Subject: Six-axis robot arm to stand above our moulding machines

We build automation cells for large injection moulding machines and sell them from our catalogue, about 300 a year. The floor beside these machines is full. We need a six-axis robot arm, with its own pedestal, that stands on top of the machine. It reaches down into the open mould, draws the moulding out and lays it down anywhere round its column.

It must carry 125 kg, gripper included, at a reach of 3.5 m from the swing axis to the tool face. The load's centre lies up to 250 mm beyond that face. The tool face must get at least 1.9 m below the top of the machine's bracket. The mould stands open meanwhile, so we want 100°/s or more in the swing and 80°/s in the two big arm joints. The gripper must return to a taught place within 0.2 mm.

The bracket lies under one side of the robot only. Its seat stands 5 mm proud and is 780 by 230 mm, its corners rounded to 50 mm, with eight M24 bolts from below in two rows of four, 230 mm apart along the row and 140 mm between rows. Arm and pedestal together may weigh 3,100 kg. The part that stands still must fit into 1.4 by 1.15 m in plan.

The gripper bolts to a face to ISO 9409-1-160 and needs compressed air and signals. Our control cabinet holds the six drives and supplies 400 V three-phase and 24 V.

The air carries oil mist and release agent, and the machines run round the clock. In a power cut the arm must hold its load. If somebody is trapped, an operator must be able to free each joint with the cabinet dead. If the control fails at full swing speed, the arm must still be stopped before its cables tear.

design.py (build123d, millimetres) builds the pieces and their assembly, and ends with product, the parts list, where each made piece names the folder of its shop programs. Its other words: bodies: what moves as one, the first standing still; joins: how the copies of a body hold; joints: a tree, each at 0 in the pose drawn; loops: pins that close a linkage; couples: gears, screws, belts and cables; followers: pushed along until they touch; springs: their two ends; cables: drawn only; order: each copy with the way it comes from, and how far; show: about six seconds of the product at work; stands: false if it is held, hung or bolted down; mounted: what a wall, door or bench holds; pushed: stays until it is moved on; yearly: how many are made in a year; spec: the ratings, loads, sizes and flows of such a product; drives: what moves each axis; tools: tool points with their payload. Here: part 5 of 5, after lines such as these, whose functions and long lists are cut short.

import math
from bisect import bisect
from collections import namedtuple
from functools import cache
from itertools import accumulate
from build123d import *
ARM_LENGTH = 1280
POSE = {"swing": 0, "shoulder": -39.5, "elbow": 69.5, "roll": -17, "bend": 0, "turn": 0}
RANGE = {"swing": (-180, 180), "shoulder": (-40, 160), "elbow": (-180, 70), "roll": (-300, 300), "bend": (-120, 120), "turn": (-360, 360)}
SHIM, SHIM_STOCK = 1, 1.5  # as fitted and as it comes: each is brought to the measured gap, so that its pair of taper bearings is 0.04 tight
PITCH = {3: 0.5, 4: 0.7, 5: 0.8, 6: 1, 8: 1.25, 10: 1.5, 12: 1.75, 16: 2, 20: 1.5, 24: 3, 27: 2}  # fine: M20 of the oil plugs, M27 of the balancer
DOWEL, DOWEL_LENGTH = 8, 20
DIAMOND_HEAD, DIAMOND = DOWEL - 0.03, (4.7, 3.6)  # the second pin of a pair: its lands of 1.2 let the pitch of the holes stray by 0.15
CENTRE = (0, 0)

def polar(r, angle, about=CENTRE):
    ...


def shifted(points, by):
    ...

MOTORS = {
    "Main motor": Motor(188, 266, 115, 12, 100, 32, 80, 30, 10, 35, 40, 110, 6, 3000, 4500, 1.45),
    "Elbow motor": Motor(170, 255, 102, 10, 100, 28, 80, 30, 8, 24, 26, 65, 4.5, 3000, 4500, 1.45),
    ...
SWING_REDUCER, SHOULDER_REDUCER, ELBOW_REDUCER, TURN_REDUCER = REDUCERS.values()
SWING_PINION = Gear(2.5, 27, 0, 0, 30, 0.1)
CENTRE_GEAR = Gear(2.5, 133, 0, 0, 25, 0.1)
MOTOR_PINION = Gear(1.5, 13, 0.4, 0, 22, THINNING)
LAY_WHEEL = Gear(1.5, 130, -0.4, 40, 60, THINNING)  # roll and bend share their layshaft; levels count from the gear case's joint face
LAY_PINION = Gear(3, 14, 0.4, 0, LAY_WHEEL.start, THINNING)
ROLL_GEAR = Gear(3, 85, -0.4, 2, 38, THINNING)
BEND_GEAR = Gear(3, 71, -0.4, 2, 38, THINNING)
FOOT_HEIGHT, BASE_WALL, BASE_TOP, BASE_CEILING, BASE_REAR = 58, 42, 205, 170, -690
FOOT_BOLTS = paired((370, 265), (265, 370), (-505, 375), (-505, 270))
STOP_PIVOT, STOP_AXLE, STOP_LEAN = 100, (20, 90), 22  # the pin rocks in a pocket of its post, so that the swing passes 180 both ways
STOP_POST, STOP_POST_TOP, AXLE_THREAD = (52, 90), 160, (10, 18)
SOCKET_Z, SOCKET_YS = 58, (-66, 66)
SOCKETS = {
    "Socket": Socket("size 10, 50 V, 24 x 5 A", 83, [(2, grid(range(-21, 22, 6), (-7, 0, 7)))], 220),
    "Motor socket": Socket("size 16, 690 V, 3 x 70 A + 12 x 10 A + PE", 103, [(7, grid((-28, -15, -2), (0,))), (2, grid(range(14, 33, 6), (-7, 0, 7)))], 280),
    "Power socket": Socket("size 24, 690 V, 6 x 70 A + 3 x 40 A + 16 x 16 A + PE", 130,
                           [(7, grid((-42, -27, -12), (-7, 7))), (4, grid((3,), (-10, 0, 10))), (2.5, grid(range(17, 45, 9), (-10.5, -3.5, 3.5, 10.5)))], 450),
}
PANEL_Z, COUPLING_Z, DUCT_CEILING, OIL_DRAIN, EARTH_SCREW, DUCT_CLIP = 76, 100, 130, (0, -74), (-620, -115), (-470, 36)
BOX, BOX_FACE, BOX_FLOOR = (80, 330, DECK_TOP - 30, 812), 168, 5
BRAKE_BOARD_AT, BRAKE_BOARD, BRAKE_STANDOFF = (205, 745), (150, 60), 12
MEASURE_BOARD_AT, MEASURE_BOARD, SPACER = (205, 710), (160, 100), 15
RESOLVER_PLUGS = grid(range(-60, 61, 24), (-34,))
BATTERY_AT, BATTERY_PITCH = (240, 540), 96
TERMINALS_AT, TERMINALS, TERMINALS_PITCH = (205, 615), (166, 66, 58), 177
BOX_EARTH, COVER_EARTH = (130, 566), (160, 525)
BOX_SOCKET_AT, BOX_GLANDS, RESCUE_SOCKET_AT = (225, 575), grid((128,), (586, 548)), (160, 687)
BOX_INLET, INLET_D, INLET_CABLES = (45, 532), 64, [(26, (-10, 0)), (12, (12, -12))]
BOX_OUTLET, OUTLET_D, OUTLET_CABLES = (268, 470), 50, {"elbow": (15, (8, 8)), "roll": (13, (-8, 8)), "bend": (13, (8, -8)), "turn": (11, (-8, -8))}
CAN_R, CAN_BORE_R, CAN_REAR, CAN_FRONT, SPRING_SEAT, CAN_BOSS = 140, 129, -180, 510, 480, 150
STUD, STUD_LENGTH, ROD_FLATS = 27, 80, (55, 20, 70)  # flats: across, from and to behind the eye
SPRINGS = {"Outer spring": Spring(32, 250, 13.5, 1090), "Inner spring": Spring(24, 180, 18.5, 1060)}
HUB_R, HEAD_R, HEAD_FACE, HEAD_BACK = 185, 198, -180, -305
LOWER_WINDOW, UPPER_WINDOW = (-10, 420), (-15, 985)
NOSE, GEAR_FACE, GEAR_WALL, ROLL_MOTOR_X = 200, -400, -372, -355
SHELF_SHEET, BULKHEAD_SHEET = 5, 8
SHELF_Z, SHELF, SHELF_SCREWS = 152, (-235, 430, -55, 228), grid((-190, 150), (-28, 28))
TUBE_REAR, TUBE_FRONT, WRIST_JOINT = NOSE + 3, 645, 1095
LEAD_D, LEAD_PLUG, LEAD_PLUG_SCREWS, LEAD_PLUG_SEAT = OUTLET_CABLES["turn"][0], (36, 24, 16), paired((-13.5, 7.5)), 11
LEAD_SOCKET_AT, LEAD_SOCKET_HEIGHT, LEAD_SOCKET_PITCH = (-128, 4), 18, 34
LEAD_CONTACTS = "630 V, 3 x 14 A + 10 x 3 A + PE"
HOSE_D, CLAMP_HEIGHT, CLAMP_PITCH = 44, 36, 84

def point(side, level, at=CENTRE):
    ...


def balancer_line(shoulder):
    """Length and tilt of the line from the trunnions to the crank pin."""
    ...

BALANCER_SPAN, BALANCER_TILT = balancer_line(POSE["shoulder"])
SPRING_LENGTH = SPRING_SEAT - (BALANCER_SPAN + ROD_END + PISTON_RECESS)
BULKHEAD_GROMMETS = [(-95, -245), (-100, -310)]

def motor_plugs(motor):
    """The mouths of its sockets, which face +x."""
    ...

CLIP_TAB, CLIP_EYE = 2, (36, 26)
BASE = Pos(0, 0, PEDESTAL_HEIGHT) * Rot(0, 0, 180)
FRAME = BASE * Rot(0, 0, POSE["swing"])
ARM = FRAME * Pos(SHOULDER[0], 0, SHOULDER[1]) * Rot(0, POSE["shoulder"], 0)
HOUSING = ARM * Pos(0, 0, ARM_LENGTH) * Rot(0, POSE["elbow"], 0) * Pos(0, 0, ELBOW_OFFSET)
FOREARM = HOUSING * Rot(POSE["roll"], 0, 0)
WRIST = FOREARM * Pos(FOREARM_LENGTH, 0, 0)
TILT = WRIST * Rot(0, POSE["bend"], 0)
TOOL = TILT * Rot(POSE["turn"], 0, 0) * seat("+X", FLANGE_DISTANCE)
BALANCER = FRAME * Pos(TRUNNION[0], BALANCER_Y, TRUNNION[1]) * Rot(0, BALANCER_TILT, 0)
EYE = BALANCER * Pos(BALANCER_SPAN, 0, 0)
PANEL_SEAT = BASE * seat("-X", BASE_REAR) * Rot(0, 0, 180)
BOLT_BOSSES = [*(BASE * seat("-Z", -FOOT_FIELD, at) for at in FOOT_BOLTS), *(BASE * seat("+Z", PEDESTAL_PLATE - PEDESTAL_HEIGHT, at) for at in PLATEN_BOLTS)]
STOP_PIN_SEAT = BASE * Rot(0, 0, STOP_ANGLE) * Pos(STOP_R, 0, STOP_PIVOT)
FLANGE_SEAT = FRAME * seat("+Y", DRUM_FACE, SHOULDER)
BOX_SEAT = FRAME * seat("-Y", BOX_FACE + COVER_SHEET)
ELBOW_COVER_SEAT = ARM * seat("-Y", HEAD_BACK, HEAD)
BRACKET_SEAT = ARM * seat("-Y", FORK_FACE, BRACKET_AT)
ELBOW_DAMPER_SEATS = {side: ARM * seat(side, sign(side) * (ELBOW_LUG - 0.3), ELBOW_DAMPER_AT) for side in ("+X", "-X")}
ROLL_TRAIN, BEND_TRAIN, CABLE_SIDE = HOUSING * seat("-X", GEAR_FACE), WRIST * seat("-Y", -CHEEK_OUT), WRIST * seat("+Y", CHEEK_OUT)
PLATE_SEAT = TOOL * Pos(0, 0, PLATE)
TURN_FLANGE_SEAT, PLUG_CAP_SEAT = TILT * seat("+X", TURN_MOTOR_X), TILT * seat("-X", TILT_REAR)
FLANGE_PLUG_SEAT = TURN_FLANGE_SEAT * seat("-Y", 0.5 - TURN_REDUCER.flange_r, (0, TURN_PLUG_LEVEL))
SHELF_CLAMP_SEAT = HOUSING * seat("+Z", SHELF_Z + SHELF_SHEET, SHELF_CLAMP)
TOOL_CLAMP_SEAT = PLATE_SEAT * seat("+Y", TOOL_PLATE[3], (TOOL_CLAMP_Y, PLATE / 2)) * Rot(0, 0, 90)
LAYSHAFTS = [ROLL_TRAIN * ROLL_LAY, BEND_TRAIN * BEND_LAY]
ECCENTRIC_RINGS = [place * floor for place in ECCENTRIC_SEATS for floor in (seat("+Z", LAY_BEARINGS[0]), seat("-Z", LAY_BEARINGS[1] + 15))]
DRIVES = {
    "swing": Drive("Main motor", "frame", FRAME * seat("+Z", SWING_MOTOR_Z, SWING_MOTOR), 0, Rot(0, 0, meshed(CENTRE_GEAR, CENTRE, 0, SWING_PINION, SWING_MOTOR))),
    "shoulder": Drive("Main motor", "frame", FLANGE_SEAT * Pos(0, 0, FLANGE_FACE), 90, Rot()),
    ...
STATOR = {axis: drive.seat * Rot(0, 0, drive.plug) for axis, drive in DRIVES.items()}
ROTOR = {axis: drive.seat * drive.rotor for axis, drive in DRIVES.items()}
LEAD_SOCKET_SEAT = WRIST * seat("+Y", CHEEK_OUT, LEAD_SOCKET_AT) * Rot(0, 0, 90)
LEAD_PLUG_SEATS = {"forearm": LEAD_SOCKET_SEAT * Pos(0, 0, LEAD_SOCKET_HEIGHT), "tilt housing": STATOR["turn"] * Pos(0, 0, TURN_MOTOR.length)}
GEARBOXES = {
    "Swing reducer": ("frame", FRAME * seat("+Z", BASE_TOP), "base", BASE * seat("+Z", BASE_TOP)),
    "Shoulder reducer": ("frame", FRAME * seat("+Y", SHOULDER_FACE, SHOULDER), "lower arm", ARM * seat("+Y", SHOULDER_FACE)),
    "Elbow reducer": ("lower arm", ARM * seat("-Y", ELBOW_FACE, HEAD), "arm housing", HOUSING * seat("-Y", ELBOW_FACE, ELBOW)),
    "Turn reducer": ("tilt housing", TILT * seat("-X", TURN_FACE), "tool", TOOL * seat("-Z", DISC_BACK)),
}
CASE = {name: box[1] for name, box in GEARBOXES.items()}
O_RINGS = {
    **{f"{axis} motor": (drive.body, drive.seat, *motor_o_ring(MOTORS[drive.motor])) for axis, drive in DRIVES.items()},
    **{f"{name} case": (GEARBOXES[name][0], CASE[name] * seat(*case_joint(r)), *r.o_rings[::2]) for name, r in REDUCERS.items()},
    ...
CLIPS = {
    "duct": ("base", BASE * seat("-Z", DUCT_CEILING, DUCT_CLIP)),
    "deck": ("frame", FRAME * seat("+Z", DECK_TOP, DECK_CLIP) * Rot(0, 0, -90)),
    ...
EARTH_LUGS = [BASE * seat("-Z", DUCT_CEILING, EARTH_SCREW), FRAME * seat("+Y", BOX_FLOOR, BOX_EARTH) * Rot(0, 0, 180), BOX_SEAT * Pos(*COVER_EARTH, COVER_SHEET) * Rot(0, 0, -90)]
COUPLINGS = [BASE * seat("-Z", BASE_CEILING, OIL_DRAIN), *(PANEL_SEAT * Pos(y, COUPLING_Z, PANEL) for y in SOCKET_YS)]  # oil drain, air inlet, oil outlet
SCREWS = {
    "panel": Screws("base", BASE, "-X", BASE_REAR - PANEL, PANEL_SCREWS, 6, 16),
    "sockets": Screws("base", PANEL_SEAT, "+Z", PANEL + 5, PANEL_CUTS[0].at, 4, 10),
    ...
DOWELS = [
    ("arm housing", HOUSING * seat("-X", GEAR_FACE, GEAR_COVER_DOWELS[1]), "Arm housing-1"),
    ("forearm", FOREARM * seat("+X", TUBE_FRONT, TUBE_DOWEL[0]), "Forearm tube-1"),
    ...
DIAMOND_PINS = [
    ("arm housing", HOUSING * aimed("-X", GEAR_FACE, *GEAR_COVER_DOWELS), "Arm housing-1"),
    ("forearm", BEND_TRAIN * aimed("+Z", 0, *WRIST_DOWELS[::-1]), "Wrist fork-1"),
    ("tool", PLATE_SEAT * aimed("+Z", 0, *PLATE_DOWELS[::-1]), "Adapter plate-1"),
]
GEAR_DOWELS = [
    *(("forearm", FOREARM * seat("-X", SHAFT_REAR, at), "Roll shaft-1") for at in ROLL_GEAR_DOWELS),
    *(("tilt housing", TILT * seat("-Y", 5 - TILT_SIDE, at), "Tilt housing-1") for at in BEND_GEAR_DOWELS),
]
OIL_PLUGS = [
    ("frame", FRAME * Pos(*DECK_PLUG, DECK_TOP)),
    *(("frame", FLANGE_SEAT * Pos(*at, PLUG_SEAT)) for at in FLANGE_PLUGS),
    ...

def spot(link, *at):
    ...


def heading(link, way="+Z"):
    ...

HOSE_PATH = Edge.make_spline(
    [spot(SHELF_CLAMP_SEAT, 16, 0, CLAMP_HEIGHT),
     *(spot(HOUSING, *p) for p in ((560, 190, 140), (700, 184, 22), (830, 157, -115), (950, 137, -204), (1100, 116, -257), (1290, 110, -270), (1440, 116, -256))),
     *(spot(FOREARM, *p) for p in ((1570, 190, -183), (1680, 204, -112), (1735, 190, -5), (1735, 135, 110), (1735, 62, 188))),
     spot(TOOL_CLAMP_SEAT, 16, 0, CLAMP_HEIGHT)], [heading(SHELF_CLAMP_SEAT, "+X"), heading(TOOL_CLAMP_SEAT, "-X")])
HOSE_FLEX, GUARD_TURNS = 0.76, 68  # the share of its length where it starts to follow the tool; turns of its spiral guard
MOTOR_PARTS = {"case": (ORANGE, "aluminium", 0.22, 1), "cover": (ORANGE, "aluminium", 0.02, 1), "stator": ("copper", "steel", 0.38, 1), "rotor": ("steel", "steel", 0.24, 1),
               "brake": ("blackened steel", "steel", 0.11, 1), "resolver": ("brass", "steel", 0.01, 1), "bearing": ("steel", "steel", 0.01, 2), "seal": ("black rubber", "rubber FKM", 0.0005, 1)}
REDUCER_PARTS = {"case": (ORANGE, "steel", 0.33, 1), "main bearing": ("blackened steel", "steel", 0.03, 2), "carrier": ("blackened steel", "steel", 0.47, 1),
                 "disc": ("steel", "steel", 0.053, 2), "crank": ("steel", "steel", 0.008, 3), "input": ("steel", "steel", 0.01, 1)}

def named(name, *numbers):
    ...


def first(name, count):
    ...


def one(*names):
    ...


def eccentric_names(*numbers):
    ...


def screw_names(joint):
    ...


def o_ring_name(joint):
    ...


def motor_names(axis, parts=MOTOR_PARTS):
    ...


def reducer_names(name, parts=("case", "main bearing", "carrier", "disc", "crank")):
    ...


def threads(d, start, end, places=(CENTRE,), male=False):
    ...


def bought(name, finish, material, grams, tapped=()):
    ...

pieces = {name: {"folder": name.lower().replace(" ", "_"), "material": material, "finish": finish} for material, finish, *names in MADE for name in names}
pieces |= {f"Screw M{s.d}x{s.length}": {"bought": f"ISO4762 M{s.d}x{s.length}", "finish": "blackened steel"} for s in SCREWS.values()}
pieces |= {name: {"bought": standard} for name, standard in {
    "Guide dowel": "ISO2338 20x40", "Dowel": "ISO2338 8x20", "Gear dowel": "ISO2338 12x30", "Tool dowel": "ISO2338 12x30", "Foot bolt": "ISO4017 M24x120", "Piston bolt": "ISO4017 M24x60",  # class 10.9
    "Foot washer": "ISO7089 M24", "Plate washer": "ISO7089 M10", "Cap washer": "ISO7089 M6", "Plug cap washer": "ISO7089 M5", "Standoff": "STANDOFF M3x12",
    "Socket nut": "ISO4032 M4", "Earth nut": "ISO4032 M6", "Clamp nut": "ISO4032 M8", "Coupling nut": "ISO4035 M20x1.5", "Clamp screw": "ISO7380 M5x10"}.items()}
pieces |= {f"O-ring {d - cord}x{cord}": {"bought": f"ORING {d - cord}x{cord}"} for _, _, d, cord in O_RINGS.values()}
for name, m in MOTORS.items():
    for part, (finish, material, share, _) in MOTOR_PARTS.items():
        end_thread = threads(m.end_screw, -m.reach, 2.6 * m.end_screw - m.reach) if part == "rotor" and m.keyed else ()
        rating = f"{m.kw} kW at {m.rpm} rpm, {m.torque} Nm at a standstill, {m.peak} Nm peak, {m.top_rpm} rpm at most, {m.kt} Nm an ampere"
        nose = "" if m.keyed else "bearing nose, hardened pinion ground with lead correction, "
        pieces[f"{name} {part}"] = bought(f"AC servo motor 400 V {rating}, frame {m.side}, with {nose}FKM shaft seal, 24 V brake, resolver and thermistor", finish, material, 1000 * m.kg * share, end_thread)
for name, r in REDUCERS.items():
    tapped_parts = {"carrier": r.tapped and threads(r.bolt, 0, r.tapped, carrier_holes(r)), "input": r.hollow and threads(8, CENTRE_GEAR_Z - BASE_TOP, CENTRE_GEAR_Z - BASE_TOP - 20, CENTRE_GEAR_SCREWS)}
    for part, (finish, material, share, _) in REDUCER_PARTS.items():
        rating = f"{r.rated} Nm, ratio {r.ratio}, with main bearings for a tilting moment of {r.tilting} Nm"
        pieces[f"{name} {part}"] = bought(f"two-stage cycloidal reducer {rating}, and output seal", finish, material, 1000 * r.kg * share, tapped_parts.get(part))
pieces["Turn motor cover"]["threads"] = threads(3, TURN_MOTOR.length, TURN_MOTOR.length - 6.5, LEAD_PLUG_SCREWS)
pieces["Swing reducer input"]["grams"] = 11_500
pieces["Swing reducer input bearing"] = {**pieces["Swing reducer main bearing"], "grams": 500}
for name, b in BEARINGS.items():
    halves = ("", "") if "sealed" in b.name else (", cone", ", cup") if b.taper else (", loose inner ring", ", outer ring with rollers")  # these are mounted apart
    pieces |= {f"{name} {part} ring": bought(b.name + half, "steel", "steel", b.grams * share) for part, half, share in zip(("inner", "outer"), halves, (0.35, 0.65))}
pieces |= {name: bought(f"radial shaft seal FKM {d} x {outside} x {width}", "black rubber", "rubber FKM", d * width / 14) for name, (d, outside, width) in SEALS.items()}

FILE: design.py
pieces |= {
    **{name: bought(f"heavy-duty keyed panel socket, {s.name}", "dark grey paint", "aluminium", s.grams) for name, s in SOCKETS.items()},
    "Rescue socket": bought("two-pole keyed panel socket M20 x 1.5 with cap, 24 V 10 A", "black plastic", "nylon", 25, threads(20, 0, -16, male=True)),
    "Terminal block": bought("finger-safe terminal block on its rail, 690 V, 6 x 76 A + 3 x 41 A + 24 x 17 A in two tiers + PE", "grey plastic", "nylon", 560),
    "Lead socket": bought(f"keyed surface socket, {LEAD_CONTACTS}", "zinc steel", "zinc", 45, threads(3, LEAD_SOCKET_HEIGHT, LEAD_SOCKET_HEIGHT - 6.5, LEAD_PLUG_SCREWS)),
    "Lead plug": bought(f"keyed angled plug, {LEAD_CONTACTS}", "zinc steel", "zinc", 35),
    "Stop axle": bought("hardened pull dowel ISO 8735 20 x 90, with M10 thread", "steel", "steel", 210, threads(AXLE_THREAD[0], STOP_AXLE[1], STOP_AXLE[1] - AXLE_THREAD[1])),
    "Clamp washer": bought("large washer ISO 7093 5.3 x 15 x 1.2, 300 HV", "steel", "steel", 1.5),
    "End cap": bought("rubber-covered sealing end cap 100 x 10", "black rubber", "rubber FKM", 75),
    "Inlet seal": bought(f"split cable seal {INLET_D} x 16, two ways", "black rubber", "rubber EPDM", 90),
    "Outlet seal": bought(f"split cable seal {OUTLET_D} x 16, four ways", "black rubber", "rubber EPDM", 55),
    "Diamond dowel": bought("diamond locating pin 20 x 40, hardened", "steel", "steel", 80),
    "Diamond pin": bought(f"diamond locating pin {DOWEL} x {DOWEL_LENGTH}, shank p6, head {DIAMOND_HEAD}, hardened and ground", "steel", "steel", 7),
    "Eye shim": bought("shim ring DIN 988 45 x 55, picked from 0.1 to 2 to fill the gap", "steel", "steel", 3),
    "Eye stud": bought(f"stud M{STUD} x {PITCH[STUD]} x {STUD_LENGTH}, class 10.9", "blackened steel", "steel", 330, threads(STUD, 0, -STUD_LENGTH, male=True)),
    "Grease nipple": bought("grease nipple DIN 71412 A M8", "zinc steel", "steel", 5, threads(8, 0, -6, male=True)),
    "End washer": bought("shaft end washer 10.5 x 40 x 4", "steel", "steel", 37),
    "Key": bought("parallel key DIN 6885 A 8 x 7 x 16", "steel", "steel", 6),
    "Box grommet": bought("cable grommet 17 x 24 x 2", "black rubber", "rubber", 6),
    "Bulkhead grommet": bought("cable grommet 17 x 24 x 8", "black rubber", "rubber", 8),
    "Button cap": bought("silicone sealing button for a 13 mm hole", "black rubber", "silicone", 1),
    "Harness clip": bought("rubber-lined P-clip DIN 3016, 40 mm, for M8", "blackened steel", "steel", 55),
    "Earth lug": bought("earth ring terminal M6, 6 mm2", "copper", "copper", 3),
    "Coupling": bought("self-closing bulkhead coupling M20 x 1.5 for 12 mm hose, with sealing ring", "brass", "brass", 105, threads(20, 0, -16, male=True)),

    "Roll shim": bought(f"peelable shim ring 130 x 145, peeled from {SHIM_STOCK} to fit", "steel", "steel", 25),
    "Spacer": bought("hexagon spacer M3 x 15, male and female", "brass", "brass", 3, threads(3, 0, -6, male=True) + threads(3, SPACER, SPACER - 9)),
    "Battery": bought("backup battery pack 7.2 V 17 Ah, primary cells with fuse and protection diode", "black plastic", "ABS", 240),
    "Damper": bought("polyurethane buffer 34 x 25 with M10 stud", "black rubber", "TPU", 40, threads(10, 0, -15, male=True)),
    "Elbow damper": bought("polyurethane buffer 30 x 60 x 20 on a steel foot, for M8", "black rubber", "TPU", 85),
    "Wrist damper": bought("polyurethane buffer 20 x 15 with M6 stud", "black rubber", "TPU", 10, threads(6, 0, -9, male=True)),
    "Guide bush": bought("self-lubricating bronze plain bush 60 x 70 x 40, with graphite plugs", "bronze", "bronze", 360),
    "Trunnion bush": bought("wrapped plain bush 50 x 55 x 20, acetal-lined with grease pockets", "bronze", "bronze", 60),
    "Oil plug": bought("oil plug DIN 908 M20 x 1.5 with sealing ring", "zinc steel", "steel", 45, threads(20, 0, -10, male=True)),
    "Flange plug": bought("hexagon socket screw plug M8 x 16 with an oil-tight coat of thread lock, DIN 267-27", "zinc steel", "steel", 4, threads(8, 0, -16, male=True)),
    "Hose clamp": bought("dress pack hose bracket 44", "aluminium", "aluminium", 210),
}

STILL = [part for part in MOTOR_PARTS if part != "rotor"]
bodies = {
    "base": [],
    "stop pin": one("Stop pin"),
    "frame": [*one("Frame", "Sleeve seal", "Swing reducer input bearing", "Motor flange", "Box cover", "Brake release board", "Measurement board", "Battery", "Guard"),
              *one("Motor socket", "Rescue socket", "Button guard", "Terminal block", "Inlet seal", "Outlet seal", "Earth nut"), "Coupling nut-3", *named("Earth lug", 2, 3), *first("Box grommet", 2),
              *first("Standoff", 6), *first("Button cap", 6), *first("Spacer", 6), *first("Socket nut", 2), *first("Damper", 2), *first("Trunnion pin", 2), *first("Grease nipple", 2)],
    "lower arm": [*one("Lower arm", "Eye pin", "Eye shim", "Eye bearing inner ring", "Elbow cover", "Harness bracket"), *first("Elbow damper", 2), "Clamp nut-3"],
    "arm housing": [*one("Arm housing", "Gear cover", "Cable cap", "Shelf", "Bulkhead", "Front bearing outer ring", "Rear bearing outer ring", "Front seal", "Rear seal", "Hose clamp"),
                    *named("Layshaft bearing outer ring", 1, 2), *eccentric_names(1, 2), *first("Clamp nut", 2), *first("Cap washer", 3), *first("Bulkhead grommet", 2)],
    "forearm": [*one("Roll gear", "Cable tube", "Roll shaft", "Forearm tube", "Extender", "Wrist fork", "Bend cover", "Cable cover", "Front bearing inner ring", "Rear bearing inner ring", "Roll shim"),
                *first("Cable strip", 2), *first("Wrist damper", 2), *first("Bend bearing outer ring", 2), *first("Bend seal", 2), *named("Layshaft bearing outer ring", 3, 4), *eccentric_names(3, 4),
                *one("Lead socket", "Lead plug")],
    "tilt housing": [*one("Tilt housing", "Bend gear", "Bend trunnion", "Bend shim", "Turn flange", "Flange plug", "Plug cap", "End cap"), "Lead plug-2", *first("Plug cap washer", 4), *first("Bend bearing inner ring", 2)],
    "tool": [*one("Tool disc", "Tool dowel", "Adapter plate", "Tool plate"), *first("Plate washer", 6), "Hose clamp-2"],
    "balancer": [*one("Balancer housing", "Balancer cover", "Guide tube", "Rod seal", *SPRINGS), *first("Guide bush", 2), *first("Trunnion bush", 2)],
    "piston": [*one("Piston", "Piston bolt", "Piston rod", "Eye stud", "Rod eye", "Eye bearing outer ring"), "Grease nipple-3"],
    "swing input": one("Centre gear", "Bearing spacer", "Swing reducer input"),
    "swing rotor": one("Swing pinion", "End washer"),
    "shoulder rotor": one("Shoulder reducer input"),
    "elbow rotor": one("Elbow reducer input"),
    "roll layshaft": [*one("Layshaft", "Lay wheel", "Key"), *named("Layshaft bearing inner ring", 1, 2)],
    "roll rotor": [],
    "bend layshaft": ["Layshaft-2", "Lay wheel-2", "Key-2", *named("Layshaft bearing inner ring", 3, 4)],
    "bend rotor": [],
    "turn rotor": one("Turn reducer input"),
}
for axis, drive in DRIVES.items():
    bodies[drive.body] += motor_names(axis, STILL)
    bodies[f"{axis} rotor"] += motor_names(axis, ["rotor"])
for name, (case_body, _, carrier_body, _) in GEARBOXES.items():
    bodies[case_body] += reducer_names(name, ("case", "main bearing"))
    bodies[carrier_body] += reducer_names(name, ("carrier", "disc", "crank"))
for joint, s in SCREWS.items():
    bodies[s.body] += screw_names(joint)
for joint, (owner, *_) in O_RINGS.items():
    bodies[owner].append(o_ring_name(joint))
for name, copies in (("Dowel", DOWELS), ("Diamond pin", DIAMOND_PINS), ("Gear dowel", GEAR_DOWELS), ("Oil plug", OIL_PLUGS), ("Harness clip", CLIPS.values())):
    for k, (owner, *_) in enumerate(copies, 1):
        bodies[owner].append(f"{name}-{k}")

joins = [[a, b, "weld"] for a in ("Pedestal top-1", "Pedestal bottom-1") for b in ("Pedestal wall-1", *first("Pedestal rib", 3))]  # MAG fillet welds, with legs of 14 along the ribs
joins += [["Pedestal rib-3", "Pedestal wall-1", "weld"]]
joins += [["Pedestal top-1" if k < len(FOOT_BOLTS) else "Pedestal bottom-1", boss, "weld"] for k, boss in enumerate(first("Bolt boss", len(BOLT_BOSSES)))]
# Sleeves, and rings on milled seats, are also bedded in retaining compound; gear, bend and box cover lie on flange sealant. Neither is listed
joins += [[held, holder, "press"] for holder, *helds in [
    ("Pedestal top-1", *one("Guide dowel", "Diamond dowel")),
    ("Base-1", *one("Cable sleeve", "Stop axle")),
    ("Frame-1", *one("Sleeve seal", "Swing reducer input bearing", "Inlet seal", "Outlet seal")),
    ("Box cover-1", *first("Standoff", 6)),
    ("Guide tube-1", *first("Guide bush", 2), "Rod seal-1"),
    ("Balancer housing-1", *first("Trunnion bush", 2)),
    ("Rod eye-1", "Eye bearing outer ring-1"),
    ("Lower arm-1", "Eye pin-1"),
    ("Eye pin-1", "Eye bearing inner ring-1"),
    ("Arm housing-1", *one("Front bearing outer ring", "Rear bearing outer ring", "Front seal")),
    ("Gear cover-1", "Rear seal-1"),
    *zip(first("Eccentric ring", 4), first("Layshaft bearing outer ring", 4)),
    ("Layshaft-1", "Lay wheel-1", *named("Layshaft bearing inner ring", 1, 2)),
    ("Layshaft-2", "Lay wheel-2", *named("Layshaft bearing inner ring", 3, 4)),
    ("Roll gear-1", "Cable tube-1"),
    ("Roll shaft-1", *one("Front bearing inner ring", "Rear bearing inner ring")),
    ("Wrist fork-1", *first("Bend bearing outer ring", 2), *first("Bend seal", 2)),
    ("Bend gear-1", "Bend bearing inner ring-1", "End cap-1"),
    ("Bend trunnion-1", "Bend bearing inner ring-2"),
    ("Tool disc-1", "Tool dowel-1"),
    *((holder, f"{name}-{k}") for name, pins in (("Dowel", DOWELS), ("Diamond pin", DIAMOND_PINS), ("Gear dowel", GEAR_DOWELS)) for k, (_, _, holder) in enumerate(pins, 1))] for held in helds]


def hinge(name, on, moves, link, way="+Z"):
    limits = {"range": [end - POSE[name] for end in RANGE[name]]} if name in RANGE else {}
    return {"name": name, "type": "hinge", "on": on, "moves": moves, "at": spot(link), "axis": heading(link, way), **limits}


def travel(values, drawn):
    return [math.floor(min(values) - drawn), math.ceil(max(values) - drawn)]


BALANCER_SPANS, BALANCER_TILTS = zip(*map(balancer_line, range(RANGE["shoulder"][0], RANGE["shoulder"][1] + 1)))
# The controller ends the ranges, and keeps the user's tool plate off the fork and the pedestal; axes 1, 2, 3 and 5 have stops just beyond.
joints = [
    hinge("swing", "base", "frame", CASE["Swing reducer"] * Pos(0, 0, 75)),
    hinge("shoulder", "frame", "lower arm", ARM, "+Y"),
    hinge("elbow", "lower arm", "arm housing", ARM * Pos(0, HEAD_FACE, ARM_LENGTH), "+Y"),
    hinge("roll", "arm housing", "forearm", HOUSING, "+X"),
    hinge("bend", "forearm", "tilt housing", WRIST, "+Y"),
    hinge("turn", "tilt housing", "tool", TOOL * Pos(0, 0, -50)),
    {**hinge("balancer", "frame", "balancer", BALANCER, "+Y"), "range": travel(BALANCER_TILTS, BALANCER_TILT)},
    {"name": "piston", "type": "slide", "on": "balancer", "moves": "piston", "at": spot(BALANCER, CAN_FRONT, 0, 0), "axis": heading(BALANCER, "+X"),
     "range": travel(BALANCER_SPANS, BALANCER_SPAN)},
    {**hinge("stop pin", "base", "stop pin", STOP_PIN_SEAT, "+X"), "range": [-STOP_LEAN, STOP_LEAN], "holds_by": "load"},
    hinge("swing input", "frame", "swing input", CASE["Swing reducer"] * Pos(0, 0, 75)),
    hinge("roll layshaft", "arm housing", "roll layshaft", LAYSHAFTS[0], "-Z"),
    hinge("bend layshaft", "forearm", "bend layshaft", LAYSHAFTS[1], "-Z"),
    *(hinge(f"{axis} rotor", drive.body, f"{axis} rotor", drive.seat) for axis, drive in DRIVES.items()),
]


def geared(follows, drive, ratio, follower, driver, **more):
    return {"follows": follows, "drive": drive, "ratio": ratio, "between": [follower, driver], **more}


couples = [
    geared("swing input", "swing", -SWING_REDUCER.ratio, *one("Swing reducer input", "Swing reducer input bearing"), unit=True),
    geared("swing rotor", "swing input", -CENTRE_GEAR.teeth / SWING_PINION.teeth, *one("Swing pinion", "Centre gear")),
    geared("shoulder rotor", "shoulder", SHOULDER_REDUCER.ratio, *one("Shoulder reducer input", "Shoulder reducer carrier"), unit=True),
    geared("elbow rotor", "elbow", ELBOW_REDUCER.ratio, *one("Elbow reducer input", "Elbow reducer carrier"), unit=True),
    geared("roll layshaft", "roll", -ROLL_GEAR.teeth / LAY_PINION.teeth, *one("Layshaft", "Roll gear")),
    geared("roll rotor", "roll layshaft", -LAY_WHEEL.teeth / MOTOR_PINION.teeth, *one("Roll motor rotor", "Lay wheel")),
    geared("bend layshaft", "bend", -BEND_GEAR.teeth / LAY_PINION.teeth, "Layshaft-2", "Bend gear-1"),
    geared("bend rotor", "bend layshaft", -LAY_WHEEL.teeth / MOTOR_PINION.teeth, "Bend motor rotor-1", "Lay wheel-2"),
    geared("turn rotor", "turn", -TURN_REDUCER.ratio, *one("Turn reducer input", "Turn reducer carrier"), unit=True),
]
# rated and peak torque in N m, degrees a second; rated = motor torque x ratio x efficiency (0.8 cycloidal, 0.97 a spur stage), or less
RATINGS = {"swing": (5100, 12000, 110), "shoulder": (8600, 21500, 90), "elbow": (4900, 8000, 90), "roll": (900, 1800, 150), "bend": (730, 1500, 120), "turn": (400, 800, 235)}


def run(body, link, *points, aside=(0, 0, 0)):
    """Cable points on one body: (x, y, z), with a direction as three more numbers where it matters."""
    return [[body, spot(link, *(v + a for v, a in zip(p, aside))), *([heading(link, p[3:])] if p[3:] else [])] for p in points]


def plug(axis, k=0):
    return run(DRIVES[axis].body, STATOR[axis], (*motor_plugs(MOTORS[DRIVES[axis].motor])[k], -1, 0, 0))


def cable(d, finish, *runs):
    through = [p for points in runs for p in points]
    for before, here, after in zip(through[:1] + through, through, through[1:] + through[-1:]):
        if len(here) == 2:
            legs = [Vector(b[1]) - Vector(a[1]) for a, b in ((before, here), (here, after)) if a is not b]
            here.append([round(v, 4) for v in sum((leg.normalized() for leg in legs), Vector()).normalized()])
    return {"d": d, "finish": finish, "through": through}


def clipped(name, a, b, way=1):
    return run(*CLIPS[name], (0, CLIP_EYE[0] + a, CLIP_EYE[1] + b, way, 0, 0))


def from_base(y, z, a, b, top):
    """From the panel through the duct's clip and up the sleeve; the 900 mm from there to the board box take the twist."""
    return (run("base", BASE, (BASE_REAR + 12, y, z, 1, 0, 0)) + clipped("duct", -a, b)
            + run("base", BASE, (-300, a, 70 - b), (-115, a, 60 - b, 1, 0, 0), (b, a, 180, 0, 0, 1)) + run("frame", FRAME, (*top, 0, 0, 1)))


def board_plug(u, v, way=1):
    """A plug of the measurement board, by its place on the board."""
    return run("frame", FRAME, (MEASURE_BOARD_AT[0] - u, BOX_FLOOR + SPACER + 6, MEASURE_BOARD_AT[1] + v, 0, way, 0))


def terminal(x, z=0, way=1):
    """A mouth on the terminal block's face."""
    return run("frame", FRAME, (x, BOX_FLOOR + TERMINALS[2], TERMINALS_AT[1] + z, 0, way, 0))


def inlet(k):
    return run("frame", FRAME, *((BOX[0] + x, *shifted([INLET_CABLES[k][1]], BOX_INLET)[0], 1, 0, 0) for x in (4, 20)))


def trunk_element(d, rise, mouth):
    """The trunk's sheath ends behind its seal; each group of cores arches over to the block's lower row."""
    y, z = shifted([INLET_CABLES[0][1]], BOX_INLET)[0]
    return cable(d, BLACK, inlet(0)[1:], run("frame", FRAME, (rise - 33, y, z, 1, 0, 0), (rise, y + 33, z, 0, 1, 0)), terminal(mouth, -9, -1))


def resolver_lead(u):
    return cable(5, BLACK, run("frame", FRAME, (MEASURE_BOARD_AT[0] - u, 52, TERMINALS_AT[1] + TERMINALS[1] / 2, 0, 0, 1)), board_plug(u, RESOLVER_PLUGS[0][1], -1))


def brake_plug(u, way):
    return run("frame", FRAME, (BRAKE_BOARD_AT[0] - u, BOX_FACE - 17, BRAKE_BOARD_AT[1] - 19, 0, way, 0))


def upper_harness(a, b):
    """From the terminal block through the lower arm to the arm housing; a and b keep the cables apart.

    It crosses the shoulder's axis outside the beam, in a free bow of 320 or more between the beam's clip and the bracket's, which are 290 apart at most.
    
    The bow bends by 100 degrees each way, on a radius of 50; its middle point is tied to the lower arm."""
    x, z = BOX_OUTLET[0] + a, BOX_OUTLET[1] + b
    return (terminal(x, -b) + run("frame", FRAME, (x, 130 - b, 542, 0, 0, -1), (x, 60, z, 0, -1, 0), (x, -14, z, 0, -1, 0)) + clipped("deck", a, b)
            + run("frame", FRAME, (293 + a, -165, 465 + b), (302 + a, -249 + b, 557 + b / 2), (373 + a / 2, -317 + a, 624 + b), (480, -396 + a, 596 + b, 1, 0, 0)) + clipped("beam", b, -a)
            + run("lower arm", ARM, (30 - b, -455 + a, 140, -0.5, 0.2, 1)) + clipped("bracket", -a, -b)
            + run("lower arm", ARM, (-10 - b, -252 + a, LOWER_WINDOW[1], 0, 1, 1), (-22 - b, -205 + a, 540), (-32 - b, -232 + a, 700),
                  (-22 - b, -240 + a, 880), (-15 - b, -308 + a, UPPER_WINDOW[1], 0, -1, 0.8), (-22 - b, -352 + a, 1090), (-36 - b, -345 + a, 1290)) + clipped("elbow", -b, -a, -1)
            + run("lower arm", ARM, (27, -335 + a, ARM_LENGTH + 260 + b, 1, 0.2, 0)) + run("arm housing", HOUSING, (232 + b, -183 + a, -81, 0.1, 0.55, -1), (200 + b, -116, -177 + a)) + clipped("gusset", -a, b, -1))


def hybrid(axis, *runs):
    d, (a, b) = OUTLET_CABLES[axis]
    return cable(d, BLACK, upper_harness(a, b), *runs, plug(axis))


def lead_end(body, way):
    return run(body, LEAD_PLUG_SEATS[body], (LEAD_PLUG[0] / 2, 0, LEAD_PLUG[2] / 2, way, 0, 0))


def into_forearm(a):
    return (run("arm housing", HOUSING, (157, 55 + a, -279), (0, 60 + a, -338), (-220, 110 + a, -245), (-420, 105 + a, -205), (-524, 25 + a, -150), (-526, a, -62, 0, 0, 1), (-472, a, 0, 1, 0, 0))
            + run("forearm", FOREARM, (200, a, 0, 1, 0, 0), (WRIST_JOINT, a, 0, 1, 0, 0)))


def dress_hose(y):
    """Wrapped round the shoulder's hub and the elbow's axis; both wraps unwind as the robot leaves its parked pose."""
    out = -358 + 0.75 * y
    return (run("frame", FRAME, (290, -42, 520 - y / 2, 1, -0.2, -0.2), (385, y, 490), (490, y, 440), (665, y, 426, 3, 0, 1))
            + run("lower arm", ARM, (210, y, -30, 0.15, 0, 1), (222, y - 10, 200), (225, y - 50, 480), (235, y - 150, 800), (170, y - 290, 1060), (30, out, 1190), (-75, out, 1235, -0.5, 0, 1))
            + run("arm housing", HOUSING, (-75, out, -155, 0.5, 0, 1), (60, out + 10, -30), (230, y - 220, 130), (330 + y, -60, 225), (330 + y, 30, SHELF_Z + 30, 0, 1, 0)))


def dress_line(y, *start):
    """Air or signals, from the base's panel into a dress hose, and from its other end into the tool hose."""
    lower, *_, upper = dress_hose(y)
    return [cable(10, BLUE, from_base(*start), run("frame", FRAME, (-26 - y / 2, 4 + y / 3, 510 - y / 3), (100, -40, 500 - y / 2), (210, -34, 525 - y / 2)), [lower]),
            cable(10, BLUE, [upper], run("arm housing", SHELF_CLAMP_SEAT, (-16, 0, CLAMP_HEIGHT, 1, 0, 0)))]


def tie(pair, k, finish):
    """A cable tie round two cables, at their k-th points."""
    (body, a, way), (_, b, _) = (line["through"][k] for line in pair)
    across = Plane(a, x_dir=Vector(way).cross(Vector(b) - Vector(a)).cross(Vector(way)), z_dir=way)
    ends = [((Vector(b) - Vector(a)).dot(across.x_dir), 0), CENTRE]
    loop = [(*polar(pair[0]["d"] / 2 + 1.5, angle, end), 0, *polar(1, angle + 90), 0) for n, end in enumerate(ends) for angle in range(180 * n - 90, 180 * n + 91, 90)]
    return cable(3, finish, run(body, across.location, *loop, loop[0]))


def coil(turns, r, at, level, rise, start=90):
    return run("tool", PLATE_SEAT, *((*polar(r + 4 * math.sin(k), start + 60 * k, at), level + rise * k / 6) for k in range(6 * turns + 1)))


def along_hose(count, r=0):
    """Points along the tool hose, or round it at a quarter turn each.

    All its 2 m hang free, and its brackets are never more than 1.55 m apart; its points are tied to their two links
    """
    for k in range(count + 1):
        share = k / count
        at, way = HOSE_PATH @ share, HOSE_PATH % share
        out = way.cross(Vector(heading(HOUSING, (1, 3, 3)))).normalized().rotate(Axis((0, 0, 0), way), 90 * k)
        lay = way * (HOSE_PATH.length / count) + way.cross(out) * (r * math.pi / 2)
        yield run("arm housing" if share < HOSE_FLEX else "tool", Pos(), (*(at + out * r), *lay))[0]


BLACK, PAINTED, BLUE, PINK, EARTH = "black rubber", "#d8582c rubber", "#4a56b8 plastic", "#f0a0a8 plastic", "#9ab820 plastic"
HOSE_END = run("tool", TOOL_CLAMP_SEAT, (-16, 0, CLAMP_HEIGHT, -1, 0, 0))
SHOULDER_CABLES = [cable(16, PAINTED, run("frame", FRAME, (BOX_SOCKET_AT[0], BOX_FACE + 20, BOX_SOCKET_AT[1] - 9, 0, 1, 0), (262, 262, 478), (350, 275, 446), (470, 312, 438), aside=(0, 0, 18 * k)),
                         run("frame", FRAME, (552 + 20 * k, 378 - 14 * k, 448)), plug("shoulder", k)) for k in (0, 1)]
BLUE_LINES = [cable(14, BLUE, run("arm housing", HOUSING, (GEAR_FACE - BULKHEAD_SHEET, y, z, 1, 0, 0), (-200, -30, z - 90), (60, 40 + k, -410), (290 - k, 100, -340), (300 - k, 105 + k, -225), (215 - k, 132 + k, -110),
                                  (150 - k, 152 + k, 20), (205 - k, 120 + k, 120), (300 - k, 30, 128), (420, -20 - k, 122), (470, 40, 170), (380, 90 - k, 190), (290, 150, 200)),
                    run("arm housing", SHELF_CLAMP_SEAT, (-16, 0, CLAMP_HEIGHT, 1, 0, 0))) for k, (y, z) in zip((0, 16), BULKHEAD_GROMMETS)]
# Supply, all from the controller's cabinet, which holds the six drives and the two-channel stop circuit.
# In a stop the drives brake the axes and hold them until the brakes have closed; then the motor contactors drop.
#   400 V three-phase from the drives: Power socket, power trunk, terminal block, and from there a cable to each motor.
#     Peaks: swing 58 A and shoulder 69 A on 70 A contacts and 6 mm2, elbow 29 A on 40 A and 2.5 mm2, wrist axes under 16 A on 16 A and 1.5 mm2 (turn 11 A on 1 mm2)
#     The block's 24 small ways take 18: 9 wrist phases, 3 brake supply lines and 6 brake outputs
#   24 V 5 A that releases the brakes, cut by the stop circuit: Power socket, terminal block, brake release board (J1 in, J2 out), terminal block, the motors' cables
#   24 V for the brake buttons, never cut by the stop circuit: the same way; with the cabinet dead, from a battery at the Rescue socket (J3)
#   24 V 0.3 A and the serial link: Socket-1, signal trunk, measurement board (J1); without them, 7.2 V from the battery (J2) keeps it fully awake
#     until all axes stand, and then keeps the turn counters with 1 mA for two years
#   resolvers and thermistors 1 to 6: a screened element of each motor's cable, which runs on uncut from the terminal block to the measurement board (J3 to J8)
#   motor 1: through the box's grommets; motor 2: Motor socket; motors 3 to 6: the hybrid cables of the upper harness, motor 6 by Lead socket and its own lead
#   earth: Power socket to the base's own screw; terminal block to those of frame and box cover, and by a core of each cable to its motor
# Air at 6 bar: Coupling-2, sleeve, inner dress hose, shelf, tool hose, tool plate; the gripper's signals go from Socket-1 through the outer dress hose.
# Oil of axis 1 drains down the reducer's oil way to Coupling-1, and through a hose to Coupling-3.
# Hidden cable ties and the guards on the windows' edges are not drawn
cables = [
    cable(5, EARTH, run("base", BASE, (BASE_REAR + 12, -95, SOCKET_Z, 1, 0, 0), (BASE_REAR + 44, -108, 95)), run("base", EARTH_LUGS[0], (-16, 0, 3.5, 1, 0, -0.5))),
    cable(12, BLACK, run("base", COUPLINGS[0], (0, 0, 30, 0, 0, 1)), run("base", BASE, (-90, OIL_DRAIN[1], 80), (-400, -70, 80)), run("base", COUPLINGS[2], (0, 0, -16, 0, 0, 1))),
    cable(INLET_CABLES[0][0], BLACK, from_base(-66, SOCKET_Z, -7, 0, (-24, -7, 420)), inlet(0)),
    *(trunk_element(*element) for element in ((10, 136, 152), (10, 150, 174), (8, 164, 200), (10, 178, 220))),  # swing, shoulder, elbow and earth, wrist and brakes
    cable(INLET_CABLES[1][0], BLACK, from_base(66, SOCKET_Z, 13, 0, (4, 30, 445)), inlet(1), run("frame", FRAME, (150, 92, 518, 0.5, 1, 0.1), (184, 130, 575, 0.1, 0, 1), (178, 108, 680, 0.1, -0.2, 1), (222, 88, 738, 1, -0.5, 0.4)), board_plug(-56, 34, -1)),
    cable(5, EARTH, terminal(187, -16), run("frame", FRAME, (174, 60, BOX_EARTH[1] - 4, 0, -1, 0), (174, 32, BOX_EARTH[1] - 4, 0, -1, 0)), run("frame", EARTH_LUGS[1], (-20, 0, 3.5, 1, 0, 0))),
    cable(5, EARTH, terminal(172, 14), run("frame", FRAME, (164, 140, 590)), run("frame", EARTH_LUGS[2], (-20, 0, 3.5, 1, 0, 0))),
    cable(4, BLACK, run("frame", FRAME, (BATTERY_AT[0] + 38, 25, BATTERY_AT[1] + 15, 1, 0, 0), (295, 30, 585, 0, 0, 1), (295, 40, 650), (288, 52, 705)), board_plug(-67, 12, -1)),
    cable(8, BLACK, terminal(240, 20), run("frame", FRAME, (246, 106, 680)), brake_plug(-47, 1)),
    cable(8, BLACK, terminal(205, 20), run("frame", FRAME, (200, 120, 668, -0.2, 0.2, 1)), brake_plug(29, 1)),
    cable(5, BLACK, run("frame", BOX_SEAT, (*RESCUE_SOCKET_AT, 16, 0, 0, 1)), run("frame", FRAME, (155, 132, 706, -0.2, 0, 1)), brake_plug(55, 1)),
    *(resolver_lead(u) for u, _ in RESOLVER_PLUGS),
    # motor 1's cables turn up at once, and leave the rescue socket free
    *(cable(16, PAINTED, terminal(130, 14 - 38 * k), run("frame", FRAME, (x, BOX_FACE, z, 0, 1, 0), *bow), plug("swing", k))
      for k, ((x, z), bow) in enumerate(zip(BOX_GLANDS, ([(130, 221, 641, -0.25, 0, 1)], [(118, 219, 615, 0.06, -0.3, 1)])))),
    cable(12, BLACK, terminal(BOX_SOCKET_AT[0] + 17, -20), run("frame", FRAME, (BOX_SOCKET_AT[0], BOX_FACE - 18, BOX_SOCKET_AT[1], 0, 1, 0))),
    *SHOULDER_CABLES, tie(SHOULDER_CABLES, 2, PAINTED),
    hybrid("elbow", run("arm housing", HOUSING, (225, 70, -237), (204, 138, -214))),
    hybrid("roll", run("arm housing", HOUSING, (200, 75, -290), (100, 205, -310), (-60, 215, -215))),
    hybrid("bend", into_forearm(-8), run("forearm", WRIST, (-440, -4, 0, 1, 0.15, 0), (-375, 72, 0, 0.25, 1, 0))),
    cable(LEAD_D, BLACK, upper_harness(*OUTLET_CABLES["turn"][1]), into_forearm(8), run("forearm", WRIST, (-390, 35, 25), (-325, 90, 68), (-250, 114, 80), (-182, 114, 76, 1, 0, 0)),
          run("forearm", LEAD_SOCKET_SEAT, (-LEAD_PLUG[0] / 2, 0, LEAD_SOCKET_HEIGHT / 2, 1, 0, 0))),
    # motor 6's lead lies in a loose turn round the bend's axis
    cable(LEAD_D, BLACK, lead_end("forearm", 1), run("forearm", WRIST, (-96, 130, -54, 1, 0, -0.35), (0, 128, -82, 1, 0, 0), (82, 132, 0, 0, 0, 1), (78, 138, 46, -0.2, 0.15, 1), (40, 146, 78, -1, 0.1, 0), (0, 150, 38, 0, 0, -1)),
          run("tilt housing", TILT, (0, 112, 0, 0, -1, 0), (0, 90, 0, 0, -1, 0), (-35, 55, 0, -1, 0, 0), (-73, 55, 0, -1, 0, 0)), lead_end("tilt housing", -1)),
    # the user's dress pack: two hoses round the shoulder's hub and up the arm, blue lines over the forearm's root, the link hose, and the tool's tubes
    *(cable(26, BLACK, dress_hose(y)) for y in (-62, -100)),
    *dress_line(-62, 66, COUPLING_Z, 9, -12, (-22, 24, 480)),
    *dress_line(-100, 90, SOCKET_Z, 9, 12, (16, -16, 450)),
    *BLUE_LINES, tie(BLUE_LINES, 4, BLACK), tie(BLUE_LINES, 7, "white plastic"),
    cable(HOSE_D, "#6a6670 rubber", run("arm housing", SHELF_CLAMP_SEAT, (-16, 0, CLAMP_HEIGHT, 1, 0, 0)), along_hose(14), HOSE_END),
    cable(14, "#1c2028 plastic", list(along_hose(4 * GUARD_TURNS, HOSE_D / 2 + 1))[2:-2]),
    # with no gripper fitted, its air tubes and signal leads are coiled up and tied to the plate
    cable(8, PINK, HOSE_END, run("tool", PLATE_SEAT, (-85, 235, 32)), coil(3, 74, (-38, 128), 42, 10, 180)),
    cable(8, PINK, HOSE_END, run("tool", PLATE_SEAT, (-95, 240, 36)), coil(3, 90, (-38, 128), 42, 10, 180), run("tool", PLATE_SEAT, (-100, 60, 80), (30, 90, 84), (0, 190, 88), (-70, 225, 130), (-95, 235, 240))),
    cable(6, BLACK, HOSE_END, run("tool", PLATE_SEAT, (-80, 228, 44)), coil(2, 52, (-62, 160), 50, 18, 180), run("tool", PLATE_SEAT, (-135, 90, 96), (-128, 10, 70), (-85, -62, 48), (-35, -89, 36))),
]


def put(copies, link=BASE, way="+Z", travel=60):
    return {"put": [copies] if isinstance(copies, str) else copies, "from": heading(link, way), "travel": travel}


def fasten(*names):
    return [put(screw_names(name), SCREWS[name].link, SCREWS[name].side, SCREWS[name].length + 2) for name in names]


def fasten_round(*names):
    """Screws behind a flange come in from the side, one by one."""
    return [{"put": [copy], "path": [[(s.length + 2) * v for v in heading(s.link, s.side)], [150 * v for v in heading(s.link, point(s.side, 0, at))]]}
            for name in names for s in [SCREWS[name]] for copy, at in zip(screw_names(name), s.at)]


def group(name, start, *steps):
    return {"group": name, "steps": [{"put": [start] if isinstance(start, str) else start}, *steps]}


def eccentric(k):
    return group(f"eccentric {k}", f"Eccentric ring-{k}", put(f"Layshaft bearing outer ring-{k}", ECCENTRIC_RINGS[k - 1]))


def clamp_eccentric(k):
    return [put(copies, ECCENTRIC_RINGS[k - 1], travel=100) for copies in (f"@eccentric {k}", named("Clamp washer", 2 * k - 1, 2 * k), named("Clamp screw", 2 * k - 1, 2 * k))]


def seal(joint):
    return put(o_ring_name(joint), O_RINGS[joint][1], "-Z", 120)


def clip(name):
    return [put(f"Harness clip-{list(CLIPS).index(name) + 1}", CLIPS[name][1], travel=150), *fasten(f"{name} clip")]


def motor_with_gear(axis, *gear):
    return group(f"{axis} motor", motor_names(axis), seal(f"{axis} motor"), *(put(copy, ROTOR[axis], "-Z") for copy in gear), *(fasten(f"{axis} rotor") if gear else ()))


def sealed_reducer(name):
    return group(name.lower(), reducer_names(name), seal(f"{name} case"), seal(f"{name} carrier"))


def layshaft(k):
    lay = LAYSHAFTS[k - 1]
    return group(f"layshaft {k}", f"Layshaft-{k}", put(f"Key-{k}", lay, "+X"), put(f"Lay wheel-{k}", lay),
                 put(f"Layshaft bearing inner ring-{2 * k}", lay), put(f"Layshaft bearing inner ring-{2 * k - 1}", lay, "-Z"))


order = [
    group("pedestal bottom", "Pedestal bottom-1", put(first("Bolt boss", len(BOLT_BOSSES))[len(FOOT_BOLTS):])),
    group("pedestal", "Pedestal top-1", put(first("Bolt boss", len(FOOT_BOLTS)), BASE, "-Z"), put(first("Pedestal rib", 2), BASE, "-Z"), put("@pedestal bottom", BASE, "-Z"),
          put("Pedestal wall-1", BASE, "+X", 1100), {"put": ["Pedestal rib-3"], "path": [heading(BASE, "+Y"), [60 * v for v in heading(BASE, "-X")]]}),
    {"put": ["@pedestal"]},
    put(one("Guide dowel", "Diamond dowel")),
    group("swing reducer", reducer_names("Swing reducer", REDUCER_PARTS), seal("Swing reducer case"), seal("Swing reducer carrier"),
          put("Centre gear-1"), *fasten("centre gear"), put("Bearing spacer-1")),
    group("base", "Base-1", put(one("Cable sleeve", "Stop pin"), travel=120), put("Stop axle-1", STOP_PIN_SEAT, "+X", 110), put("Coupling-1", COUPLINGS[0], travel=200),
          put("Earth lug-1", EARTH_LUGS[0], travel=150), *fasten("earth"), *clip("duct")),
    group("turntable", "Frame-1", put("Sleeve seal-1", FRAME, "-Z", 150), put("Swing reducer input bearing-1", FRAME, "-Z", 150),
          put("@swing reducer", FRAME, "-Z", 150), *fasten("swing case"), put("@base", FRAME, "-Z", 260), *fasten("swing carrier")),
    put("@turntable"),
    *({"put": named(name, *numbers), "path": [[0, 0, 130], [500 * v for v in heading(BASE, side)]]} for name in ("Foot washer", "Foot bolt") for side, numbers in (("+X", (1, 2, 7, 8)), ("-X", (3, 4, 5, 6)))),
    group("panel", "Connector panel-1", put(named("Coupling", 2, 3), PANEL_SEAT), put(first("Coupling nut", 2), PANEL_SEAT, "-Z")),
    put("@panel", PANEL_SEAT), *fasten("panel"),
    put(one("Socket", "Power socket"), PANEL_SEAT), *fasten("sockets"),
    put("Duct cover-1", BASE, "-Z"), *fasten("duct cover"),
    put(first("Damper", 2), FRAME, "+X", 700), *clip("deck"), *clip("beam"),
    sealed_reducer("Shoulder reducer"), put("@shoulder reducer", FRAME, "+Y", 400), *fasten("shoulder case"),
    {"put": ["Lower arm-1"], "path": [[10 * v for v in heading(ARM, "-Y")], [700 * v for v in heading(FRAME, "+Z")]]},
    *fasten("shoulder carrier"),
    put("Harness bracket-1", BRACKET_SEAT, travel=200), *fasten("harness bracket"), *clip("bracket"), put("Clamp nut-3", CLIPS["bracket"][1], "-Z"),
    seal("motor flange"), put("Motor flange-1", FLANGE_SEAT), *fasten("motor flange"),
    motor_with_gear("shoulder", "Shoulder reducer input-1"), put("@shoulder motor", FLANGE_SEAT, travel=150), *fasten("shoulder motor"),
    motor_with_gear("swing", "Swing pinion-1", "End washer-1"), put("@swing motor", FRAME, travel=500), *fasten("swing motor"),
    group("guide", "Guide tube-1", put("Guide bush-1", BALANCER, "-X"), put("Guide bush-2", BALANCER, "+X")),
    group("piston", "Piston rod-1", put("Piston-1", EYE, "-X"), put("Piston bolt-1", EYE, "-X", 70), put("Eye stud-1", EYE, "+X")),
    group("eye", "Rod eye-1", put(one("Eye bearing inner ring", "Eye bearing outer ring"), EYE, "-Y", 70), put("Grease nipple-3", EYE, "+X", 20)),
    # A hydraulic tool, bolted on in place of the cover, holds the piston in until the eye is pinned.
    group("balancer", "Balancer housing-1", put("Trunnion bush-1", BALANCER, "+Y"), put("Trunnion bush-2", BALANCER, "-Y"), put("@guide", BALANCER, "+X", 280), *fasten("guide tube"),
          put(one(*SPRINGS), BALANCER, "-X", 700), put("@piston", BALANCER, "-X", 1000), put("Rod seal-1", BALANCER, "+X", 260), put("@eye", EYE, "+X")),
    put("@balancer", BALANCER, "-X", 1100),
    put("Trunnion pin-1", FRAME, "+Y", 80), put("Trunnion pin-2", FRAME, "-Y", 80), *fasten("inner trunnion", "outer trunnion"),
    put("Grease nipple-1", FRAME, "+Y", 20), put("Grease nipple-2", FRAME, "-Y", 20),
    put("Eye shim-1", ARM, "-X", 80), put("Eye pin-1", ARM, "-Y", 260), *fasten("eye pin"),
    put("Balancer cover-1", BALANCER, "-X", 200), *fasten("balancer cover"),
    sealed_reducer("Elbow reducer"), put("@elbow reducer", ARM, "+Y", 150), *fasten("elbow case"),
    *(step for k, (side, place) in enumerate(ELBOW_DAMPER_SEATS.items(), 1) for step in (put(f"Elbow damper-{k}", place, travel=150), *fasten(f"elbow damper {side}"))),
    group("roll shaft", "Roll shaft-1", put("Front bearing inner ring-1", HOUSING, "-X", 600), put("Dowel-5", HOUSING, "+X"), put(first("Gear dowel", 2), HOUSING, "-X")),

    group("roll gear", "Roll gear-1", put("Cable tube-1", ROLL_TRAIN)),
    layshaft(1), eccentric(1), eccentric(2),
    group("gear cover", "Gear cover-1", *clamp_eccentric(2)),
    motor_with_gear("elbow", "Elbow reducer input-1"), motor_with_gear("roll"),
    group("upper arm", "Arm housing-1", put("Front bearing outer ring-1", HOUSING, "+X", 80), put("Rear bearing outer ring-1", ROLL_TRAIN), *clamp_eccentric(1),
          put("@roll shaft", HOUSING, "+X", 640), put("Rear bearing inner ring-1", ROLL_TRAIN), put("Roll shim-1", ROLL_TRAIN), seal("roll gear"), put("@roll gear", ROLL_TRAIN), *fasten("roll gear"),
          put("Front seal-1", HOUSING, "+X"), put("Forearm tube-1", HOUSING, "+X"), *fasten("forearm tube"),
          put("@layshaft 1", ROLL_TRAIN), put(one("Dowel", "Diamond pin"), ROLL_TRAIN), put("@gear cover", ROLL_TRAIN, travel=110), *fasten("gear cover"), put("Rear seal-1", ROLL_TRAIN),
          put("@roll motor", HOUSING, "+X", 120), *fasten("roll motor"), put("@elbow motor", HOUSING, "+Y", 350), *fasten("elbow motor"), *clip("gusset")),
    put("@upper arm", ARM, "+Y", 120), *fasten("elbow carrier"),
    seal("elbow cover"), put("Elbow cover-1", ELBOW_COVER_SEAT), *fasten("elbow cover"), *clip("elbow"),
    put("Dowel-2", FOREARM, "+X"), put("Extender-1", FOREARM, "+X"), *fasten_round("extender"),
    motor_with_gear("turn", "Turn reducer input-1"), motor_with_gear("bend"), sealed_reducer("Turn reducer"),
    group("turn drive", "Turn flange-1", put("@turn motor", TILT, "-X", 80), *fasten("turn motor"), put("Flange plug-1", FLANGE_PLUG_SEAT, travel=20)),
    group("tilt housing", "Tilt housing-1", put("@turn drive", TILT, "+X", 220), put("@turn reducer", TILT, "+X"), *fasten("turn case"), put("Tool disc-1", TOOL), *fasten("tool disc"),
          put("Lead plug-2", PLUG_CAP_SEAT), *fasten("tilt housing plug"), put("Plug cap-1", PLUG_CAP_SEAT), put(first("Plug cap washer", 4), PLUG_CAP_SEAT), *fasten("plug cap")),
    layshaft(2), eccentric(3), eccentric(4),
    group("bend gear", "Bend gear-1", put("Bend bearing inner ring-1", BEND_TRAIN, "-Z")),
    group("bend trunnion", "Bend trunnion-1", put("Bend bearing inner ring-2", CABLE_SIDE, "-Z")),
    group("bend cover", "Bend cover-1", *clamp_eccentric(4)),
    group("wrist", "Wrist fork-1", put("Bend seal-1", BEND_TRAIN), put("Bend seal-2", CABLE_SIDE), put("Bend bearing outer ring-1", BEND_TRAIN), put("Bend bearing outer ring-2", CABLE_SIDE),
          *clamp_eccentric(3), put(first("Wrist damper", 2), WRIST, "+X", 300), put("@tilt housing", WRIST, "+X", 280), put(named("Gear dowel", 3, 4), BEND_TRAIN), put("@bend gear", BEND_TRAIN),
          put("Bend shim-1", CABLE_SIDE), put("@bend trunnion", CABLE_SIDE), *fasten("bend gear", "bend trunnion"), put("End cap-1", BEND_TRAIN), put("@layshaft 2", BEND_TRAIN),
          put("@bend motor", CABLE_SIDE, travel=280), *fasten("bend motor"), put(["Dowel-4", "Diamond pin-2"], BEND_TRAIN), put("Dowel-3", WRIST, "-X"),
          put("@bend cover", BEND_TRAIN, travel=90), *fasten("bend cover")),
    put("@wrist", FOREARM, "+X"), *fasten_round("wrist"),
    put("Lead socket-1", CABLE_SIDE, travel=80), *fasten("lead socket"), put("Lead plug-1", CABLE_SIDE), *fasten("forearm plug"), put("Cable cover-1", CABLE_SIDE, travel=80), *fasten("cable cover"),
    put(first("Cable strip", 2), FOREARM, "+Y"), *fasten("strips"),
    put("Cable cap-1", ROLL_TRAIN), put(first("Cap washer", 3), ROLL_TRAIN), *fasten("cable cap"),
    put(first("Spacer", 6), FRAME, "+Y", 180), put("Measurement board-1", FRAME, "+Y", 180), *fasten("measurement board"),
    put("Battery-1", FRAME, "+Y", 180), *fasten("battery"),
    put("Terminal block-1", FRAME, "+Y", 180), *fasten("terminals"), put("Earth lug-2", FRAME, "+Y", 180), *fasten("frame earth"),
    put("Inlet seal-1", FRAME, "-X", 30), put("Outlet seal-1", FRAME, "-Y", 30),
    group("box cover", "Box cover-1", put(first("Standoff", 6), BOX_SEAT, "-Z"), put(first("Button cap", 6), BOX_SEAT, "-Z"), put("Brake release board-1", BOX_SEAT), *fasten("brake board"),
          put("Motor socket-1", BOX_SEAT, "-Z"), *fasten("box socket"), put(first("Socket nut", 2), BOX_SEAT), put(first("Box grommet", 2), BOX_SEAT, "-Z"),
          put("Rescue socket-1", BOX_SEAT, "-Z"), put("Coupling nut-3", BOX_SEAT), put("Button guard-1", BOX_SEAT, "-Z"), *fasten("button guard", "cover earth"),
          put("Earth lug-3", BOX_SEAT), put("Earth nut-1", BOX_SEAT)),
    put("@box cover", FRAME, "+Y"), *fasten("box cover"),
    put("Guard-1", FRAME, "+Y"), *fasten("guard"),
    *(put(f"Oil plug-{k}", place, travel=20) for k, (_, place) in enumerate(OIL_PLUGS, 1)),
    put("Shelf-1", HOUSING), *fasten("shelf"),
    put("Hose clamp-1", HOUSING), *fasten("shelf clamp"), put(first("Clamp nut", 2), HOUSING, "-Z"),
    put("Bulkhead-1", HOUSING, "-X", 100), *fasten("bulkhead"), put(first("Bulkhead grommet", 2), HOUSING, "+X"),
    group("adapter plate", "Adapter plate-1", put(["Dowel-6", "Diamond pin-3"], TOOL)),
    put("Tool dowel-1", TOOL), put("@adapter plate", TOOL), *fasten("adapter plate"),
    group("tool plate", "Tool plate-1", put("Hose clamp-2", TOOL_CLAMP_SEAT), *fasten("tool clamp")),
    put("@tool plate", TOOL), put(first("Plate washer", 6), TOOL), *fasten("tool plate"),
]


def pose(seconds, **angles):
    return {"move": {axis: angle - POSE[axis] for axis, angle in angles.items()}, "seconds": seconds}


product = {
    "name": "Six-axis shelf robot, 125 kg at 3.5 m",
    "yearly": 300,
    "pieces": pieces,
    "bodies": bodies,
    "joins": joins,
    "joints": joints,
    "loops": [{"between": ["piston", "lower arm"], "at": spot(EYE), "axis": heading(EYE, "+Y")}],
    "couples": couples,
    "followers": [{"joint": "stop pin", "between": one("Stop pin", "Frame"), "pushed": True}],
    "springs": [{"copy": f"{name}-1", "from": ["balancer", spot(BALANCER, SPRING_SEAT, 0, 0)], "to": ["piston", spot(BALANCER, SPRING_SEAT - SPRING_LENGTH, 0, 0)]} for name in SPRINGS],
    "drives": [{"joint": axis, "by": motor_names(axis, ("stator", "rotor")), "rated": rated, "peak": peak, "speed": speed, "brake": True} for axis, (rated, peak, speed) in RATINGS.items()],
    "tools": [{"on": "Tool disc-1", "at": spot(TOOL), "payload_kg": 125}],
    "cables": cables,
    "order": order,
    "show": [
        pose(1.5, shoulder=35, elbow=-15, roll=0, bend=20),
        pose(1.2, shoulder=72, elbow=-32, bend=35),
        pose(1.0, shoulder=30, elbow=-10, bend=20, turn=-45),
        pose(1.3, swing=100, shoulder=45, elbow=0, roll=-45, turn=30),
        pose(1.6, **POSE),
    ],
    "stands": False,
    "mounted": ["Pedestal bottom-1"],
    "spec": {"grams": 2_250_000 + 490_000, "volts": 400, "mates": [["Tool disc-1", "PCD 160"]]},  # the robot, and an estimate for pedestal, dress pack and tool plate
}
